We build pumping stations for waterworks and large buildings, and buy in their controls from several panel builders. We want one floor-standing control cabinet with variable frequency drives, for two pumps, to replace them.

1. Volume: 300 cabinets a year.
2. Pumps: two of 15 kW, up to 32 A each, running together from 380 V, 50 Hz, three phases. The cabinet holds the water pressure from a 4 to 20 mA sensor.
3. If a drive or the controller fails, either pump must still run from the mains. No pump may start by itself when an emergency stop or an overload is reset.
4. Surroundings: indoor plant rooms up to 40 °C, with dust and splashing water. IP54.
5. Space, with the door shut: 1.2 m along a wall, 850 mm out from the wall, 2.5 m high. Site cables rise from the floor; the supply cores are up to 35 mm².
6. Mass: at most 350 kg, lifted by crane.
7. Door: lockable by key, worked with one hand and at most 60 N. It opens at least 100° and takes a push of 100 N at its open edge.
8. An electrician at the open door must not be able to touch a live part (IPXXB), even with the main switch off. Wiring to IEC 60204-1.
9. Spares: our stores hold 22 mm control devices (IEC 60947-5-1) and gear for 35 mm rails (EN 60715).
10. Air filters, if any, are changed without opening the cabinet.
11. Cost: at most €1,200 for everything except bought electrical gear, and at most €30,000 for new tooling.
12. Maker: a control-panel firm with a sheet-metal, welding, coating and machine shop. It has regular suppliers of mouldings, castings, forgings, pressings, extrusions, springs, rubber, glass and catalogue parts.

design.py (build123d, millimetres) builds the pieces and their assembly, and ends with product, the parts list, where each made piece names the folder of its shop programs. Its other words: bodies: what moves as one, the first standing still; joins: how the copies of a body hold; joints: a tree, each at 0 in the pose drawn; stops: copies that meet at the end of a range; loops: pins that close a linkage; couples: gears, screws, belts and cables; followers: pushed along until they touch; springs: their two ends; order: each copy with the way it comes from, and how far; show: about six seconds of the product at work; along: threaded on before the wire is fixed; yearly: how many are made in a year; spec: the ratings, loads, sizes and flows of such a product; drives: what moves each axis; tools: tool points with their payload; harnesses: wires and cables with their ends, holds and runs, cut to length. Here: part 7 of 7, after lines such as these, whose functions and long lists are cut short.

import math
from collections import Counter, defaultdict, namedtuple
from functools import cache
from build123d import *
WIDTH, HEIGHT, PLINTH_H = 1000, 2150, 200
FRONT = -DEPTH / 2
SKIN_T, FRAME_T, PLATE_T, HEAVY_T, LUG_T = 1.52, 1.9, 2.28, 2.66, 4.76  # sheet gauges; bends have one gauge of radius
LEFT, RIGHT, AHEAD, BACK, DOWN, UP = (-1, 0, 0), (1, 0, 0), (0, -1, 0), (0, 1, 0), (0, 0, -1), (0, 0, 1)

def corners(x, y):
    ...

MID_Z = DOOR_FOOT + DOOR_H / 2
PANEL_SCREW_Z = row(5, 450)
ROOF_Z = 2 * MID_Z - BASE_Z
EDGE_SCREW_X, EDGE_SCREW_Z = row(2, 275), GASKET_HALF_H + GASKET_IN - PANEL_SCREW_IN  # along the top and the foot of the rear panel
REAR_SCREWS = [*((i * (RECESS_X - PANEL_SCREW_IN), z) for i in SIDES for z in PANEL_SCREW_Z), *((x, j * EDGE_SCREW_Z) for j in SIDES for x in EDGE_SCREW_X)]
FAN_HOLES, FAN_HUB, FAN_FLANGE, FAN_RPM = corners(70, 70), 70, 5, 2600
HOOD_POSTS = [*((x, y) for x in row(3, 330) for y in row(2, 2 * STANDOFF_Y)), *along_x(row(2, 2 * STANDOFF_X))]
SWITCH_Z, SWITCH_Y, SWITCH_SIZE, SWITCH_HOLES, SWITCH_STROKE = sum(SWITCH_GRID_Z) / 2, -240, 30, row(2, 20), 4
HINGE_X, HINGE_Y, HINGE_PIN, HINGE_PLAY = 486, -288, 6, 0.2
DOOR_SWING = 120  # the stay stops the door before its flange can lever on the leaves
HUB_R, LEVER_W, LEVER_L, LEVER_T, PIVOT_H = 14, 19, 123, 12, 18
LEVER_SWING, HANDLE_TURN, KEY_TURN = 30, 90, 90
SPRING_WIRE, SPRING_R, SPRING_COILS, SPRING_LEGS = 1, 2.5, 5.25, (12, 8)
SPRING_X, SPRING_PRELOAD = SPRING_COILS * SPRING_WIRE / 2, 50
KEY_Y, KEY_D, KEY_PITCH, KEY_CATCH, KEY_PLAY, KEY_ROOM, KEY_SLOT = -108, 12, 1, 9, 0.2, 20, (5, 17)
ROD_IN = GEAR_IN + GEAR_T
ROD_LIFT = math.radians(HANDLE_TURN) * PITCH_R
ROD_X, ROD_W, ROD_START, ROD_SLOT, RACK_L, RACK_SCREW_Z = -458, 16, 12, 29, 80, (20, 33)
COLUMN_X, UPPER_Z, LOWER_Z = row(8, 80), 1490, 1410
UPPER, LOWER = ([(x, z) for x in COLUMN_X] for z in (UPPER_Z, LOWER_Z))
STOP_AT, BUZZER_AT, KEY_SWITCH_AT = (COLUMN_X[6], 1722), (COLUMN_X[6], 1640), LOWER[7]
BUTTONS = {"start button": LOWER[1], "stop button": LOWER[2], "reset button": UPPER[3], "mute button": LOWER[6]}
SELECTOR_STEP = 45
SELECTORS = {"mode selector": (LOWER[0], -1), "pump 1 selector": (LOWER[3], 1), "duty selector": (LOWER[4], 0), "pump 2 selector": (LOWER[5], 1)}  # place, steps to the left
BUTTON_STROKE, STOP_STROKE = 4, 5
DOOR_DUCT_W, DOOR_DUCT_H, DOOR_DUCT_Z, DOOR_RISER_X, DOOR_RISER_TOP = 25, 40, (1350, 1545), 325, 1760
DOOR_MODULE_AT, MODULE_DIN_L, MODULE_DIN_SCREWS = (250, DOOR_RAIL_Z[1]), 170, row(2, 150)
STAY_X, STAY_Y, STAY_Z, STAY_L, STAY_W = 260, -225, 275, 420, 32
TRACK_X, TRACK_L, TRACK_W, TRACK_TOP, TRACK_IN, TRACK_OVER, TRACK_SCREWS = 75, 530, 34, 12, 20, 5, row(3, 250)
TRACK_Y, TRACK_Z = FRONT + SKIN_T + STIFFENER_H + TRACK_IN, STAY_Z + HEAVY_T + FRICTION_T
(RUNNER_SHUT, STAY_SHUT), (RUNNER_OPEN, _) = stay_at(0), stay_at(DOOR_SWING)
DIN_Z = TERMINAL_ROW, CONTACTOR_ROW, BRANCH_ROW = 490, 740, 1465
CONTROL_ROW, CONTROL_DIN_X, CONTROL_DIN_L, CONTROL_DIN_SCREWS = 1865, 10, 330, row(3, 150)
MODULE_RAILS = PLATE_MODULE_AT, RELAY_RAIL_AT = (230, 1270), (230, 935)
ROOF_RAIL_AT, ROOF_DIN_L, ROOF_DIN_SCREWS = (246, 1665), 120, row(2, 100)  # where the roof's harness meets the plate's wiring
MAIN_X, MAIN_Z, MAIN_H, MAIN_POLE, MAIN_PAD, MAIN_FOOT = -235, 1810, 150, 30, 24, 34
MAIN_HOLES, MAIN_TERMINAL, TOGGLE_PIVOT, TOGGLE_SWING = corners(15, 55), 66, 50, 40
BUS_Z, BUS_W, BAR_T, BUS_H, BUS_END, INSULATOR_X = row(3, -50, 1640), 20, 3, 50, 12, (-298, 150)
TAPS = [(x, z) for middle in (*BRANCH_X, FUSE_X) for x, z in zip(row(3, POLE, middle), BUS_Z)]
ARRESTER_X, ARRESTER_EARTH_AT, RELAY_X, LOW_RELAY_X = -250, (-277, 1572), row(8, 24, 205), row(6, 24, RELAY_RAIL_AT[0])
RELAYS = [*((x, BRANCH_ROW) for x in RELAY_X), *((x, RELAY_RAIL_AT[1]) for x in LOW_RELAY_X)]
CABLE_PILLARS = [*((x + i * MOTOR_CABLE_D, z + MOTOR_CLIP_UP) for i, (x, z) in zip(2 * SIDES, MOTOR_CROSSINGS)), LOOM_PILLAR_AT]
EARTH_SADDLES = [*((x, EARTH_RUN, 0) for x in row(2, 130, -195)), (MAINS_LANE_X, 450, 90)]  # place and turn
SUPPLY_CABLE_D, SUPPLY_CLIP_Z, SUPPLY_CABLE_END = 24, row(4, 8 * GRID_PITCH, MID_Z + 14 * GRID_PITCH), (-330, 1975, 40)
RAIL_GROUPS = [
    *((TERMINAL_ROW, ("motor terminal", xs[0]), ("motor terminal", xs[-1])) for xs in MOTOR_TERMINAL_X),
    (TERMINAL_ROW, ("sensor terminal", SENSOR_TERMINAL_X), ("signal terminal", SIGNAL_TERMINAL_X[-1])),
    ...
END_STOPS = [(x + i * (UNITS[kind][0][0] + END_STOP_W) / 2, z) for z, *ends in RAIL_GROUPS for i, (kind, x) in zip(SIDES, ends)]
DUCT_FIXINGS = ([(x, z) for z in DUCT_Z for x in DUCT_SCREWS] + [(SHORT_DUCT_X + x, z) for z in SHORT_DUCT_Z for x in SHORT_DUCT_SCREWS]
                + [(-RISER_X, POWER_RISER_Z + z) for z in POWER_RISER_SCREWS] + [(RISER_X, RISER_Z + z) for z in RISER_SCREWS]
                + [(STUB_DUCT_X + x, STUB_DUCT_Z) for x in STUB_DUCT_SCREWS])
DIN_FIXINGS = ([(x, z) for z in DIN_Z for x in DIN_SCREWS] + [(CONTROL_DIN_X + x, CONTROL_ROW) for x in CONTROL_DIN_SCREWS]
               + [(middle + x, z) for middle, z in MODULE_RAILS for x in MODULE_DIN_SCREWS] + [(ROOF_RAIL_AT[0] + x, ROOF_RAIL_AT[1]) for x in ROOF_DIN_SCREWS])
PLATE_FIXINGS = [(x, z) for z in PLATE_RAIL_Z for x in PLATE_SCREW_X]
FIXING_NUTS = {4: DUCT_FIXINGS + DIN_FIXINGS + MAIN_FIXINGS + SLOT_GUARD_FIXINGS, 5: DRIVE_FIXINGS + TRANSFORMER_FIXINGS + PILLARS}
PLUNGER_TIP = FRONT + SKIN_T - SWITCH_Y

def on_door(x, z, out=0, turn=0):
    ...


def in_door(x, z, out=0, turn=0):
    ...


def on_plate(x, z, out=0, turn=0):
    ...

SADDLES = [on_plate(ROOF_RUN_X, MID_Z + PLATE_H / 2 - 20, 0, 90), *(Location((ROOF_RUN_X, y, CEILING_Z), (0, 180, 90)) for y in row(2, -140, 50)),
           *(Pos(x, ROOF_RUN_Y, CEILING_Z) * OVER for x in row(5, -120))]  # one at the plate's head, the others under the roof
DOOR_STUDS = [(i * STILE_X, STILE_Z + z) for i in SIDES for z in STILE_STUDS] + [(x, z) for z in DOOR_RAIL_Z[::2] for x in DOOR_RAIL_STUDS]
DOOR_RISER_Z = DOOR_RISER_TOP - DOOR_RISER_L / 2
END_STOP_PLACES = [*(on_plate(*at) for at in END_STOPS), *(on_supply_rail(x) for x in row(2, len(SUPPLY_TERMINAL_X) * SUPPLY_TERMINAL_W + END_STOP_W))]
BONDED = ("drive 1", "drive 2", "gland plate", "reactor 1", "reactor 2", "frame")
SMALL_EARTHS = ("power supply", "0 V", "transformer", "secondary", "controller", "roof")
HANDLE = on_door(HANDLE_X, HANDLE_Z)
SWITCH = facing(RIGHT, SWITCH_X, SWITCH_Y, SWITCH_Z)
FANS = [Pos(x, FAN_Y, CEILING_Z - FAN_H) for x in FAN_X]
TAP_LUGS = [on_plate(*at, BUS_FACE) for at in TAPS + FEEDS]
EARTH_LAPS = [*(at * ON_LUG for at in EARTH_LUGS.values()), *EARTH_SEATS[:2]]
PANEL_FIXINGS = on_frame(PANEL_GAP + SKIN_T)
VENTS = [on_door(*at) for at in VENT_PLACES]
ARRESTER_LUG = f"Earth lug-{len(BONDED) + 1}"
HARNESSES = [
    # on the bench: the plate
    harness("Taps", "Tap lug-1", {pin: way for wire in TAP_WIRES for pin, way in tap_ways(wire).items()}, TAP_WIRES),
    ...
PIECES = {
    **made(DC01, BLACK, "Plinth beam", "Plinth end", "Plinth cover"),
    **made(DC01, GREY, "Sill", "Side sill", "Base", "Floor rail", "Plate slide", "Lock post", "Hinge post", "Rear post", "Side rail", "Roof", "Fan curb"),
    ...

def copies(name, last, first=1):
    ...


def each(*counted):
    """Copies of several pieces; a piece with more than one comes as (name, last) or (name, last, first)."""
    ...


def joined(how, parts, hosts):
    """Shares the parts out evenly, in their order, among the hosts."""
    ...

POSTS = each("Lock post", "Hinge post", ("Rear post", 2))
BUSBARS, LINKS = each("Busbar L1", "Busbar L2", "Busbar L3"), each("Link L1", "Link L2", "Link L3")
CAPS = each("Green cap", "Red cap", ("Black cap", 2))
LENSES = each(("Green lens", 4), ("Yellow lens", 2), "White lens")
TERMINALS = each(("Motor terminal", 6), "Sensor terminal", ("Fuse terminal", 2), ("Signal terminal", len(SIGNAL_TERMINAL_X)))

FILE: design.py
SUPPLY_TERMINALS, SUPPLY_STOPS = each(("Supply terminal", 4), "Earth terminal"), copies("End stop", len(END_STOP_PLACES), len(END_STOPS) + 1)
STOPS = {z: [f"End stop-{k}" for k, at in enumerate(END_STOPS, 1) if at[1] == z] for z, *_ in RAIL_GROUPS}
CONTROL_UNITS = each("Phase monitor", ("Control breaker", 3), "Secondary breaker", "Power supply", ("Thermostat", 2))
ROOF_TERMINALS = ["Sensor terminal-2", *each("Control fuse terminal", "Roof earth terminal", ("Roof terminal", 2), "Through terminal")]
ON_RAILS = {
    "Supply DIN rail-1": [*SUPPLY_TERMINALS, *SUPPLY_STOPS],
    "DIN rail-1": [*TERMINALS, "Distributor-1", *STOPS[TERMINAL_ROW]],
    "DIN rail-2": [*each(("Contactor", 4), ("Interlock", 2), ("Auxiliary block", 2), "Controller", "Analogue module", "Safety relay"), *STOPS[CONTACTOR_ROW]],
    "DIN rail-3": [*each("Surge arrester", ("Branch breaker", 4), "Fuse holder", ("Relay socket", len(RELAY_X))), *STOPS[BRANCH_ROW]],
    "Control DIN rail-1": [*CONTROL_UNITS, *STOPS[CONTROL_ROW]],
    "Roof DIN rail-1": [*ROOF_TERMINALS, *STOPS[ROOF_RAIL_AT[1]]],
    "Module DIN rail-1": ["Harness module-2"],
    "Module DIN rail-2": [*copies("Relay socket", len(RELAYS), len(RELAY_X) + 1), *STOPS[RELAY_RAIL_AT[1]]],
    "Door DIN rail-1": ["Harness module-1"],
}
TAP_NUTS = [[f"Tap nut-{k + 1}" for k, (_, z) in enumerate(TAPS) if z == height] for height in BUS_Z]
PLATE_DUCTS = each(("Duct", 2), ("Short duct", 2), "Branch duct", "Stub duct", "Power riser", "Control riser")
PLATE_COVERS = each(("Duct cover", 4), ("Short duct cover", 2), "Branch duct cover", "Stub duct cover", "Power riser cover", "Riser cover")
FLOOR_DUCTS, FLOOR_COVERS = each("Side duct", "Floor duct"), each("Side duct cover", "Floor duct cover")
DOOR_DUCTS, DOOR_COVERS = each(("Door duct", 2), "Door riser"), each(("Door duct cover", 2), "Door riser cover")
DOOR_WELDED = each(("Hinge lug", 8), ("Door stud", len(DOOR_STUDS)), ("Guide stud", 4), "Earth stud")
FLOOR_STUDS = copies("Earth stud", 9, 6)
PLATE_SADDLES = each(("Earth saddle", len(EARTH_SADDLES)), "Wire saddle")
PLATE_NUTS = each(("Small fixing nut", len(FIXING_NUTS[4])), ("Fixing nut", len(FIXING_NUTS[5])), ("Earth bar nut", 2), "Arrester nut", ("Pillar nut", len(CABLE_PILLARS)), ("Hanger stud", 4))
PANEL_HOSTS = [*(POSTS[k] for k in (0, 2, 1, 3, 2, 3) for _ in PANEL_SCREW_Z), *(host for host in each("Base", "Roof") for _ in EDGE_SCREW_X)]
POST_NUTS = [copies("Panel nut", (k + 1) * len(PANEL_SCREW_Z), k * len(PANEL_SCREW_Z) + 1) for k in range(6)]
BASE_NUTS, ROOF_NUTS = (copies("Panel nut", last, last - 1) for last in (len(PANEL_FIXINGS) - 2, len(PANEL_FIXINGS)))
UNDER_ROOF, HOOD_STUDS = each(("Light stud", 2), ("Plate slide", 2)), copies("Hood stud", len(HOOD_POSTS))
LEGENDS, VENT_FRAMES = each(("Legend plate", 17), "Stop legend plate"), copies("Vent frame", len(VENTS))

JOINS = [
    # MIG seams on plinth, frame, hinge lugs and door frame, spot welds on the floor rails, projection welds on the nuts, stud welds on the studs;
    # where the posts meet base and roof the seams run all round, and are ground flush under the gaskets; the curb is stitched on, and its seam sealed before coating
    *joined("weld", 2 * copies("Plinth end", 2), copies("Plinth beam", 2)),
    *joined("weld", copies("Sill nut", 4), copies("Sill", 2)),
    *joined("weld", [*each(("Sill", 2), ("Side sill", 2), ("Floor rail", 2), "Stay anchor"), *POSTS, *FLOOR_STUDS], ["Base-1"]),
    *joined("weld", [*copies("Earth stud", 5, 2), "Earth stud-10"], [*copies("Side panel", 2), "Rear panel-1", "Side rail-3", "Power gland plate-1"]),
    *joined("weld", 2 * copies("Side rail", 4), POSTS),
    *joined("weld", copies("Corner plate", 4), POSTS),
    *joined("weld", copies("Eye nut", 4), copies("Corner plate", 4)),
    *joined("weld", [*POSTS, *UNDER_ROOF, *HOOD_STUDS, *copies("Fan curb", 2)], ["Roof-1"]),
    ["Fan curb-1", "Fan curb-2", "weld"],
    *joined("weld", DOOR_WELDED, ["Door-1"]),
    *joined("weld", 2 * copies("Door rail", 3), copies("Door stile", 2)),
    *joined("press", copies("Cover nut", 8), copies("Plinth beam", 2)),
    *joined("press", copies("Panel nut", len(PANEL_FIXINGS)), PANEL_HOSTS),
    *joined("press", copies("Keeper nut", 8) + copies("Leaf nut", 8), POSTS[:2]),
    *joined("press", copies("Reactor nut", 8), copies("Floor rail", 2)),
    *joined("press", copies("Stay nut", 2), each("Stay anchor", "Door stay")),
    *joined("press", copies("Plate nut", len(PLATE_FIXINGS)), copies("Plate rail", 3)),
    *joined("press", PLATE_NUTS, ["Mounting plate-1"]),
    *joined("press", copies("Switch nut", 2), ["Switch bracket-1"]),
    *joined("press", copies("Link nut", 3), LINKS),
    *[[nut, bar, "press"] for nuts, bar in zip(TAP_NUTS, BUSBARS) for nut in nuts],
    ["Pivot pin-1", "Handle lever-1", "press"],
    *joined("press", copies("Warning cover", 4), SUPPLY_TERMINALS[:4]),
    # by their own adhesive backs
    *joined("glue", each("Door gasket", "Rear gasket", ("Side gasket", 2)), each("Door", "Rear panel", ("Side panel", 2))),
    *joined("glue", [*DOOR_DUCTS, *LEGENDS, "Drawing pocket-1"], ["Door-1"]),
    *joined("glue", copies("Wire saddle", len(SADDLES), 2), ["Roof-1"]),
    *joined("glue", copies("Panel spacer", len(PANEL_FIXINGS)), PANEL_HOSTS),
    *joined("glue", FLOOR_DUCTS, ["Base-1"]),
    *joined("glue", PLATE_SADDLES, ["Mounting plate-1"]),
    *joined("glue", copies("Vent gasket", len(VENTS)), VENT_FRAMES),
    ["Key barrel-1", "Handle lever-1", "glue"],  # thread locker
    *joined("snap", VENT_FRAMES, ["Door-1"]),
    *joined("snap", copies("Vent louvre", len(VENTS)), VENT_FRAMES),
    *joined("snap", PLATE_COVERS[:4], PLATE_DUCTS[:2]),
    *joined("snap", PLATE_COVERS[4:] + FLOOR_COVERS + DOOR_COVERS, PLATE_DUCTS[2:] + FLOOR_DUCTS + DOOR_DUCTS),
    *[[copy, rail, "snap"] for rail, units in ON_RAILS.items() for copy in units],
    *joined("clamp", copies("Overload relay", 2), ["Contactor-2", "Contactor-4"]),
]

# ---------------------------------------------------------------- what moves
SCREEN = each("Screen case", "Screen foil", "Screen glass", "Screen gasket")
DOOR_DEVICES = [*each(("Lamp body", 7), ("Button bezel", 4), ("Button contacts", 4), ("Selector bezel", 4), ("Selector contacts", 4),
                      "Key switch bezel", "Key switch contacts", "Buzzer body", "Buzzer lens", "Stop body"), *LENSES]
STAY_PIVOT, STAY_RUNNER = ([f"Friction washer-{k}", f"Friction washer-{k + 2}", f"Stay wave washer-{k}", f"Stay bush-{k}", f"Stay lock washer-{k}", f"Stay screw-{k}"] for k in (1, 2))
FAN_NUMBERS = range(1, len(FANS) + 1)
BODIES = {
    "frame": ["Base-1"],
    "door": [*each("Door", "Door gasket", ("Door nut", len(DOOR_STUDS)), ("Door stile", 2), ("Door rail", 3), ("Hinge pin", 4), ("Hinge clip", 4),
                   "Handle seat", "Lock case", ("Seat washer", 3), ("Case screw", 2), "Seat screw", "Wave washer", ("Rod guide", 4), ("Guide washer", 4), ("Guide nut", 4),
                   *((name, len(VENTS)) for name in ("Vent frame", "Vent gasket", "Filter mat", "Vent louvre")), ("Screen clamp", 4), ("Screen screw", 4),
                   ("Device seal", 18), ("Device nut", 18), "Door DIN rail", ("Door rail screw", 2), "Harness module", "Harness clip", "Clip screw", "Stud lug", "Earth nut",
                   "Door loom bracket", ("Loom bracket screw", 2), "Drawing pocket", "Stay track", ("Track screw", len(TRACK_SCREWS))),
             *DOOR_WELDED, *SCREEN, *LEGENDS, *DOOR_DEVICES, *DOOR_DUCTS, *DOOR_COVERS],
    "stay": ["Door stay-1", "Stay nut-2", *STAY_RUNNER],
    "spindle": each("Handle spindle", "Lever spring", "Lock pinion", "Pinion washer", "Pinion lock washer", "Pinion screw"),
    "lever": each("Handle lever", "Pivot pin", "Key barrel"),
    "key plug": ["Key plug-1"],
    "lock rods": each("Lock rack", ("Lock rod", 2), ("Rod washer", 4), ("Rod screw", 4)),
    **{name: [cap] for name, cap in zip(BUTTONS, CAPS)},
    **{name: [knob] for name, knob in zip(SELECTORS, copies("Selector knob", 4))},
    "switch key": ["Switch key-1"],
    "mushroom": ["Stop mushroom-1"],
    "main toggle": ["Main toggle-1"],
    "plunger": ["Switch plunger-1"],
    **{f"rotor {k}": [f"Fan rotor-{k}"] for k in FAN_NUMBERS},
}


def joint(name, kind, on, moves, at, axis, span=None, **words):
    return {"name": name, "type": kind, "on": on, "moves": moves, "at": list(at.position), "axis": axis, **({"range": span} if span else {}), **words}


LEVER_OUT = {"key": KEY_TURN, "lever": LEVER_SWING}
UNLOCKED = {**LEVER_OUT, "handle": HANDLE_TURN}
JOINTS = [
    joint("door", "hinge", "frame", "door", Pos(HINGE_X, HINGE_Y, MID_Z), UP, [0, DOOR_SWING], after=UNLOCKED, holds_by=["Friction washer-4", "Stay track-1"]),
    joint("stay", "hinge", "frame", "stay", Pos(STAY_X, STAY_Y, STAY_Z), UP),  # led by its runner in the door's track
    joint("handle", "hinge", "door", "spindle", HANDLE, AHEAD, [0, HANDLE_TURN], after=LEVER_OUT, holds_by=["Wave washer-1", "Lock pinion-1"]),
    joint("lever", "hinge", "spindle", "lever", HANDLE * Pos(0, 0, PIVOT_H), LEFT, [0, LEVER_SWING], after={"key": KEY_TURN}),
    joint("key", "hinge", "lever", "key plug", HANDLE * Pos(0, KEY_Y, PIVOT_H), AHEAD, [0, KEY_TURN], holds_by=["Key barrel-1", "Key plug-1"]),
    joint("lock rods", "slide", "door", "lock rods", in_door(ROD_X, MID_Z, ROD_IN), UP, [0, ROD_LIFT]),
    *[joint(name, "slide", "door", name, on_door(*at), BACK, [0, BUTTON_STROKE]) for name, at in BUTTONS.items()],
    *[joint(name, "hinge", "door", name, on_door(*at), AHEAD, [(-1 - step) * SELECTOR_STEP, (1 - step) * SELECTOR_STEP], holds_by=[f"Selector bezel-{k}", f"Selector knob-{k}"])
      for k, (name, (at, step)) in enumerate(SELECTORS.items(), 1)],
    joint("key switch", "hinge", "door", "switch key", on_door(*KEY_SWITCH_AT), AHEAD, [0, 2 * SELECTOR_STEP], holds_by=["Key switch bezel-1", "Switch key-1"]),
    joint("emergency stop", "slide", "door", "mushroom", on_door(*STOP_AT), BACK, [0, STOP_STROKE], holds_by=["Stop body-1", "Stop mushroom-1"]),
    joint("main breaker", "hinge", "frame", "main toggle", on_plate(MAIN_X, MAIN_Z, TOGGLE_PIVOT), LEFT, [0, TOGGLE_SWING], holds_by=["Main breaker-1", "Main toggle-1"]),
    joint("door switch", "slide", "frame", "plunger", SWITCH * Pos(PLUNGER_TIP, 0, SWITCH_SIZE / 2), AHEAD, [0, SWITCH_STROKE]),
    *[joint(f"fan {k}", "hinge", "frame", f"rotor {k}", at, UP) for k, at in enumerate(FANS, 1)],
]


# ---------------------------------------------------------------- order of assembly
def put(names, way=None, travel=30, **words):
    names = [names] if isinstance(names, str) else names
    return {"put": names, **({"from": way, "travel": travel} if way else {}), **words}


def aside(name, steps, way=None, travel=30, **words):
    """Built on the bench, then put in as one."""
    return [{"group": name, "steps": steps}, put("@" + name, way, travel, **words)]


def fitted(host, parts, inward, way, travel):
    """A piece that takes its nuts or its gasket before it goes in."""
    return aside(host.lower().replace("-", " "), [put(host), put(parts, inward)], way, travel)


def panel_nuts(k, way):
    """The kth row of the panels' nuts, pressed into its post."""
    return put(POST_NUTS[k - 1], way, 110)


def earthed(k, way, **words):
    """The lug and the nut of an earth stud."""
    return [put(f"{name}-{k}", way, **words) for name in ("Stud lug", "Earth nut")]


def off_floor(way):
    """The way from an earth stud on the floor out by an open side."""
    return [[0, 0, 80], [200 * v for v in way]]


def screwed(washer, screw, last, way, travel=30, first=1):
    return [put(copies(name, last, first), way, travel) for name in (washer, screw)]


def vents(first, last, inward, way):
    """Their frames, with the gaskets on, then the mats and the louvres."""
    frames = chain(fitted(f"Vent frame-{k}", f"Vent gasket-{k}", inward, way, 30) for k in range(first, last + 1))
    return frames + [put(copies(name, last, first), way) for name in ("Filter mat", "Vent louvre")]


def panel(k, name, gasket, inward, way, count=2 * len(PANEL_SCREW_Z)):
    """The kth panel takes its earth stud, gasket and earth strap, and is screwed on over its spacers."""
    before = 2 * len(PANEL_SCREW_Z) * (k - 1)
    spacers, *fixings = (put(copies(piece, before + count, before + 1), way) for piece in ("Panel spacer", "Sealing washer", "Panel screw"))
    return [spacers, *earthed(k + 5, None, path=off_floor(way)),
            *aside(name.lower().replace("-", " "), [put(name), put([f"Earth stud-{k + 1}", gasket], inward), *earthed(k + 1, inward)], way, 50), *fixings]


def chain(lists):
    return [item for items in lists for item in items]


PLINTH_STEPS = [
    put("Plinth beam-1"), put(copies("Cover nut", 4), BACK), put("Plinth end-1", LEFT, 100), put("Plinth end-2", RIGHT, 100),
    *fitted("Plinth beam-2", copies("Cover nut", 8, 5), AHEAD, BACK, 100),
]
FRAME_STEPS = [
    put("Base-1"), put(BASE_NUTS, AHEAD),
    *chain(fitted(f"Sill-{k}", copies("Sill nut", 2 * k, 2 * k - 1), UP, DOWN, 50) for k in (1, 2)),
    put(copies("Side sill", 2), DOWN),
    *chain(fitted(f"Floor rail-{k}", copies("Reactor nut", 4 * k, 4 * k - 3), DOWN, UP, 60) for k in (1, 2)),
    *fitted("Stay anchor-1", "Stay nut-1", DOWN, UP, 60),
    put(FLOOR_STUDS, UP, 60),
    *aside("lock post", [put(POSTS[0]), panel_nuts(1, RIGHT), put(copies("Keeper nut", 8), path=[[0, 15, 0], [25, 0, 0], [0, 90, 0]])], UP, 60),
    *aside("hinge post", [put(POSTS[1]), panel_nuts(3, LEFT), put(copies("Leaf nut", 8), path=[[-15, 0, 0], [0, 120, 0]])], UP, 60),
    *aside("rear post 1", [put(POSTS[2]), panel_nuts(2, RIGHT), panel_nuts(5, AHEAD)], UP, 60),
    *aside("rear post 2", [put(POSTS[3]), panel_nuts(4, LEFT), panel_nuts(6, AHEAD)], UP, 60),
    put(copies("Side rail", 2), LEFT, 60), put(copies("Side rail", 4, 3), RIGHT, 60), put("Earth stud-5", LEFT),
    *chain(fitted(f"Corner plate-{k}", f"Eye nut-{k}", DOWN, UP, 40) for k in range(1, 5)),
    *aside("roof", [put("Roof-1"), put(ROOF_NUTS, AHEAD), put(UNDER_ROOF, DOWN, 60), put([*HOOD_STUDS, "Fan curb-1"], UP), put("Fan curb-2", UP)], UP, 60),
]
BONDING_LUGS = each("Main earth lug", ("Earth lug", len(BONDED)))
PLATE_STEPS = [
    put("Mounting plate-1"), put(PLATE_NUTS, BACK), put(each("Left hanger", "Right hanger"), AHEAD), put(copies("Hanger nut", 4), AHEAD, 100),
    put(each(("DIN rail", 3), "Control DIN rail", ("Module DIN rail", 2), "Roof DIN rail"), AHEAD), put(copies("DIN rail screw", len(DIN_FIXINGS)), AHEAD),
    put(PLATE_DUCTS[-2:], AHEAD, 80), put(PLATE_DUCTS[:-2], AHEAD, 80), put(copies("Duct screw", len(DUCT_FIXINGS)), AHEAD, 80),
    put(each("Main breaker", "Main toggle"), AHEAD, 80), put(copies("Breaker screw", 4), AHEAD, 80),
    put("Slot guard-1", AHEAD, 80), put(copies("Slot guard screw", 2), AHEAD, 80),
    *chain(fitted(piece, f"Link nut-{k}", BACK, DOWN, 25) for k, piece in enumerate(LINKS, 1)),
    *screwed("Link washer", "Link screw", 3, AHEAD, 60),
    put("Terminal cover-1", AHEAD, 80), put(copies("Shroud screw", 2), AHEAD),
    put(copies("Insulator", 6), AHEAD, 80), put(copies("Insulator screw", 6), BACK),
    *chain(fitted(bar, nuts, BACK, AHEAD, 50) for bar, nuts in zip(BUSBARS, TAP_NUTS)),
    *screwed("Busbar washer", "Busbar screw", 6, AHEAD),
    put(each("Transformer core", "Transformer coil"), AHEAD, 100), *screwed("Transformer washer", "Transformer screw", 4, AHEAD, 110),
    put(copies("Earth spacer", 2), AHEAD), put("Earth bar-1", AHEAD), *screwed("Earth bar washer", "Earth bar bolt", 2, AHEAD, 50),
    put(PLATE_SADDLES, AHEAD, 80),
    put(each(("Drive heat sink", 2), ("Drive housing", 2), ("Drive keypad", 2), ("Drive fan", 4)), AHEAD, 100), *screwed("Drive washer", "Drive screw", 8, AHEAD, 200),
    put([*CONTROL_UNITS, "Harness module-2"], AHEAD, 100),
    put(each("Surge arrester", ("Branch breaker", 4), "Fuse holder", ("Relay socket", len(RELAYS)), ("Relay", len(RELAYS))), AHEAD, 100),
    put(each(("Contactor", 4), "Controller", "Analogue module", "Safety relay"), AHEAD, 100), put(copies("Interlock", 2), AHEAD, 100),
    *[put(name, AHEAD, 100) for name in copies("Auxiliary block", 2)], put(copies("Overload relay", 2), path=[[0, 0, -10], [0, -100, 0]]),
    *[put(TERMINALS[k::2] + ROOF_TERMINALS[k::2], AHEAD, 80) for k in (0, 1)], put(each("Distributor", ("End stop", len(END_STOPS))), AHEAD, 130),
    # the plate is wired on the bench; each lug comes crimped on its wire
    put([*copies("Tap lug", len(TAP_LUGS)), ARRESTER_LUG], AHEAD, 80), put(copies("Tap washer", len(TAP_LUGS)), AHEAD), put(each(("Tap screw", len(TAPS)), ("Feed screw", 3)), AHEAD),
    put(copies("Small earth lug", len(SMALL_EARTHS)), AHEAD, 80), *screwed("Earth washer", "Earth screw", len(EARTH_LAPS), AHEAD, 80, len(BONDING_LUGS) + 1),
    put(PLATE_COVERS[:-4], AHEAD),
    put(copies("Cable pillar", len(CABLE_PILLARS)), AHEAD, 80), put(copies("Braid clip", 4), AHEAD), *screwed("Pillar washer", "Pillar screw", 4, AHEAD),
    put(copies("Guard pillar", 4), AHEAD, 80), put("Bar guard-1", AHEAD, 50), put(copies("Guard screw", 4), AHEAD),
]
LEVER_STEPS = [put("Handle spindle-1"), put("Lever spring-1", AHEAD), put("Handle lever-1", AHEAD), put("Pivot pin-1", RIGHT)]
DOOR_STEPS = [
    put("Door-1"), put(DOOR_WELDED, BACK),
    *aside("door frame", [put("Door stile-1"), put(copies("Door rail", 3), RIGHT), put("Door stile-2", RIGHT), put("Door loom bracket-1", BACK),
                          put(copies("Loom bracket screw", 2), path=[[-180, 0, 0], [0, 100, 0]])], BACK),
    put(copies("Door nut", len(DOOR_STUDS)), BACK),
    put(each("Door DIN rail", "Stay track"), BACK), put(each(("Door rail screw", 2), ("Track screw", len(TRACK_SCREWS))), BACK),
    put("Handle seat-1", AHEAD), put("Lock case-1", BACK), put(copies("Seat washer", 3), BACK), put(each(("Case screw", 2), "Seat screw"), BACK),
    *aside("lever", LEVER_STEPS, AHEAD, 50),
    put(each("Key barrel", "Key plug"), AHEAD, turn={"at": list((HANDLE * Pos(0, KEY_Y, 0)).position), "axis": AHEAD, "angle": KEY_TURN}),
    *[put(name, BACK) for name in each("Wave washer", "Lock pinion", "Pinion washer", "Pinion lock washer", "Pinion screw", "Lock rack")],
    *[put(copies(*item), BACK) for item in (("Rod guide", 4), ("Lock rod", 2), ("Rod washer", 4), ("Rod screw", 4), ("Guide washer", 4), ("Guide nut", 4))],
    *vents(1, len(VENTS), BACK, AHEAD),
    put(SCREEN, AHEAD, 60), put(copies("Screen clamp", 2), DOWN, 10), put(copies("Screen clamp", 4, 3), UP, 10), put(copies("Screen screw", 4), BACK, 45),
    put(LEGENDS, AHEAD), put(copies("Device seal", 18), AHEAD),
    put([*DOOR_DEVICES, *CAPS, *each(("Selector knob", 4), "Switch key", "Stop mushroom")], AHEAD, 60), put(copies("Device nut", 18), BACK, 60),
    put([*DOOR_DUCTS, "Drawing pocket-1"], BACK, 50), put("Door gasket-1", BACK),
]
BY_DOORWAY, BEHIND_REACTOR = [[0, 0, 250], [0, -500, 0]], [[0, 0, 14], [0, 10, 0], [0, 0, 200], [0, -400, 0]]  # the ways to the cabinet's floor

UNDER_PLATE, TO_RIGHT_SIDE, BY_SIDE = [[0, 0, 20], [0, 45, 0], *off_floor(BACK)], [[-150, 0, 0], [0, -450, 0]], [[0, 150, 0], [400, 0, 0]]
ORDER = [
    *PLINTH_STEPS,
    *aside("frame", FRAME_STEPS, UP, 50),
    *[put(f"{name}-{k}", path=[[0, 0, -90], [0, 120 * j, 0]]) for name in ("Plinth washer", "Plinth bolt") for k, (_, j) in enumerate(corners(1, 1), 1)],
    put(copies("Lifting eye", 4), UP),
    put(copies("Gland plate gasket", 2), UP), put(copies("Gland plate spacer", 12), UP),
    *aside("power entry", [put("Power gland plate-1"), put(["Earth stud-10", *each("Supply gland", ("Motor gland", 2))], UP),
                           put(each("Supply gland nut", ("Motor gland nut", 2)), DOWN)], UP, 60),
    *aside("signal entry", [put("Signal gland plate-1"), put(copies("Signal gland", 3), UP), put(copies("Signal gland nut", 3), DOWN)], UP, 60),
    put(copies("Gland plate screw", 12), path=BY_DOORWAY),
    put(each(("Fan frame", 3), ("Fan rotor", 3)), DOWN, 80), put(copies("Fan guard", 6, 4), UP), put(copies("Fan screw", 12), UP, 80),
    put(copies("Fan guard", 3), DOWN), put(copies("Fan nut", 12), DOWN),
    put(copies("Hood standoff", len(HOOD_POSTS)), UP),
    put(copies("Hood end filter", 2), UP), put(copies("Hood filter", 2), UP, 50), put("Fan hood-1", UP), *screwed("Hood seal", "Hood screw", len(HOOD_POSTS), UP),
    put("Light-1", path=[[0, 0, -60], [0, -200, 0]]), put(copies("Light nut", 2), path=[[0, 0, -80], [0, -200, 0]]),
    put(copies("Wire saddle", len(SADDLES), 2), path=[[0, 0, -80], [0, -450, 0]]),
    put(copies("Hinge leaf", 4), RIGHT, 60), put(copies("Leaf bolt", 8), RIGHT, 60), put(copies("Thrust washer", 4), UP),
    put(copies("Keeper shim", 4), AHEAD, 60), put(copies("Keeper", 4), AHEAD, 60), *screwed("Keeper washer", "Keeper screw", 8, AHEAD, 60),
    *chain(fitted(f"Plate rail-{k}", copies("Plate nut", 4 * k, 4 * k - 3), BACK, AHEAD, 60) for k in (1, 2, 3)),
    put(copies("Plate rail screw", 12), AHEAD),
    *aside("plate", PLATE_STEPS, AHEAD, 600), put(copies("Plate bolt", len(PLATE_FIXINGS)), AHEAD, 200),
    put(each(("Reactor core", 2), ("Reactor coil", 6), ("Reactor terminals", 2)), path=[[0, 0, 40], [0, -300, 0]]),
    *[put(copies(name, 8), path=BY_DOORWAY) for name in ("Reactor washer", "Reactor bolt")],
    *[put(name, path=BY_DOORWAY) for name in FLOOR_DUCTS],
    *[put(names, path=[[100, 0, 0], [0, -450, 0]])
      for names in ("Supply DIN rail-1", copies("Supply rail screw", 2), SUPPLY_TERMINALS[::2], SUPPLY_TERMINALS[1::2], SUPPLY_STOPS + copies("Warning cover", 4))],
    *fitted("Switch bracket-1", copies("Switch nut", 2), LEFT, RIGHT, 30), put(copies("Bracket screw", 2), RIGHT), put(each("Door switch", "Switch plunger"), RIGHT), put(copies("Switch screw", 2), RIGHT, 50),
    # wired in the cabinet: the earths, the drives' feeders over them, the supply cable and the roof; then the last covers go on
    put(copies("Stud lug", 12, 11), path=BEHIND_REACTOR), put("Stud lug-10", path=BY_DOORWAY), put("Stud lug-9", path=UNDER_PLATE), put(BONDING_LUGS, AHEAD, 80),
    put(copies("Earth nut", 12, 11), path=BEHIND_REACTOR), put("Earth nut-10", path=BY_DOORWAY), put("Earth nut-9", path=UNDER_PLATE),
    *screwed("Earth washer", "Earth screw", len(BONDING_LUGS), AHEAD, 80),
    put(copies("Line lug", 3), path=[[0, 0, 18], [0, -80, 0]]), *[put(copies(name, len(SUPPLY_CLIP_Z)), path=[[0, -100, 0], [-100, 0, 0]]) for name in ("Supply clip", "Supply clip screw")],
    *screwed("Line washer", "Line screw", 3, AHEAD, 60), put("Terminal shroud-1", AHEAD, 80), put(copies("Shroud screw", 4, 3), AHEAD),
    *[put(name, path=BY_DOORWAY) for name in FLOOR_COVERS], put(PLATE_COVERS[-2:], AHEAD, 500), put(PLATE_COVERS[-4:-2], AHEAD, 500),
    put(copies("Post loom bracket", 2), path=TO_RIGHT_SIDE), put(copies("Loom bracket screw", 6, 3), path=TO_RIGHT_SIDE),
    put(["Harness clip-2", "Harness clip-5", "Strap clip-1"], AHEAD), put([*copies("Harness clip", 4, 3), "Stud lug-5"], path=TO_RIGHT_SIDE),
    put(["Clip screw-2", "Clip screw-5"], AHEAD), put([*copies("Clip screw", 4, 3), "Earth nut-5"], path=TO_RIGHT_SIDE), *screwed("Pillar washer", "Pillar screw", 5, AHEAD, first=5),
    put(STAY_PIVOT[0], UP), *fitted("Door stay-1", "Stay nut-2", DOWN, UP, 30), *[put(name, UP) for name in (*STAY_PIVOT[1:], STAY_RUNNER[0])],
    *aside("door", DOOR_STEPS, path=[[6, 0, 0], [0, -100, 0]]),
    put(copies("Hinge pin", 4), path=[[0, 0, 70], [0, 20, 0], [60, 0, 0]]), put(copies("Hinge clip", 4), LEFT, 15),
    *[put(name, path=[[0, 0, 250], [0, 150, 0], [900, 0, 0]]) for name in STAY_RUNNER[1:]],
    *[put(name, path=[[0, 150, 0], [0, 0, MID_Z - z], [900, 0, 0]]) for name, z in zip(("Harness module-1", *DOOR_COVERS), (DOOR_MODULE_AT[1], *DOOR_DUCT_Z, DOOR_RISER_Z))],
    put("Harness clip-1", path=BY_SIDE), put("Clip screw-1", path=BY_SIDE), *earthed(1, None, path=BY_SIDE),
    *panel(3, "Rear panel-1", "Rear gasket-1", AHEAD, BACK, len(REAR_SCREWS)),
    *panel(1, "Side panel-1", "Side gasket-1", RIGHT, LEFT), *panel(2, "Side panel-2", "Side gasket-2", LEFT, RIGHT),
    put("Plinth cover-1", AHEAD), put(copies("Cover screw", 4), AHEAD), put("Plinth cover-2", BACK), put(copies("Cover screw", 8, 5), BACK),
]

product = {
    "name": "Variable frequency drive control cabinet",
    "yearly": 300,
    "pieces": PIECES,
    "bodies": BODIES,
    "joins": JOINS,
    "joints": JOINTS,
    "stops": [
        {"joint": "door", "at": DOOR_SWING, "between": ["Stay track-1", "Stay bush-2"]},
        {"joint": "lever", "at": 0, "between": ["Handle lever-1", "Handle seat-1"]},
        {"joint": "lever", "at": LEVER_SWING, "between": ["Handle lever-1", "Handle spindle-1"]},
        *({"joint": "lock rods", "at": end, "between": ["Lock rack-1", "Lock case-1"]} for end in (0, ROD_LIFT)),
    ],
    "loops": [{"between": ["door", "stay"], "type": "slot", "at": [RUNNER_SHUT, TRACK_Y, TRACK_Z + HEAVY_T / 2], "axis": UP, "along": RIGHT}],
    "couples": [{"follows": "lock rods", "drive": "handle", "ratio": ROD_LIFT / HANDLE_TURN, "between": ["Lock rack-1", "Lock pinion-1"]}],
    "followers": [{"joint": "door switch", "between": ["Switch plunger-1", "Door-1"], "toward": 1}],
    "springs": [{"copy": "Lever spring-1",
                 "from": ["spindle", list((HANDLE * Pos(SPRING_X, SPRING_R, PIVOT_H - SPRING_LEGS[1])).position)],
                 "to": ["lever", list((HANDLE * Pos(-SPRING_X, -SPRING_LEGS[0], PIVOT_H + SPRING_R)).position)]}],
    "drives": [{"joint": f"fan {k}", "by": [f"Fan frame-{k}", f"Fan rotor-{k}"], "rated": 0.04, "peak": 0.05, "speed": 6 * FAN_RPM, "brake": False} for k in FAN_NUMBERS],
    "tools": [],
    "harnesses": HARNESSES,
    "order": ORDER,
    "show": [
        {"move": {"key": KEY_TURN}, "seconds": 0.2},
        {"move": {"lever": LEVER_SWING}, "seconds": 0.2},
        {"move": {"handle": HANDLE_TURN}, "seconds": 0.4},
        {"move": {"door": DOOR_SWING}, "seconds": 1.3},
        {"move": {"main breaker": TOGGLE_SWING}, "seconds": 0.3},
        {"move": {f"fan {k}": 1440 for k in FAN_NUMBERS}, "seconds": 1, "steady": True},
        {"move": {"door": 0}, "seconds": 1.2},
        {"move": {"handle": 0}, "seconds": 0.3},
        {"move": {"lever": 0}, "seconds": 0.2},
        {"move": {"key": 0}, "seconds": 0.2},
        {"move": {"key switch": 2 * SELECTOR_STEP, "pump 1 selector": -2 * SELECTOR_STEP}, "seconds": 0.3},
        {"move": {"start button": BUTTON_STROKE}, "seconds": 0.2},
        {"move": {"start button": 0}, "seconds": 0.2},
        {"light": True, "seconds": 0.5},
    ],
    "spec": {
        "size": [WIDTH, None, ROOF_Z + 54.5],
        "grams": 240000,
        "volts": 380, "watts": 30000,  # what it passes on to the two pumps
        "ip": 54,  # the aim of its seals and filters, not a tested figure
        "work": [{"drive": "handle", "by": "hand", "out": "lock rods", "travel": ROD_LIFT, "newtons": 290}],  # the keepers' ramps against all of the gasket's 400 N
        "loads": [{"joint": "handle", "newton_metres": 13}, {"joint": "lever", "newtons": 150}, {"joint": "door", "newtons": 100},
                  {"on": "Lifting eye-1", "newtons": 1250, "way": UP}],  # hung by two eyes at worst
        "mates": [["Door-1", "22 hole", [UPPER[0][0], FRONT, UPPER_Z], AHEAD]],
    },
}
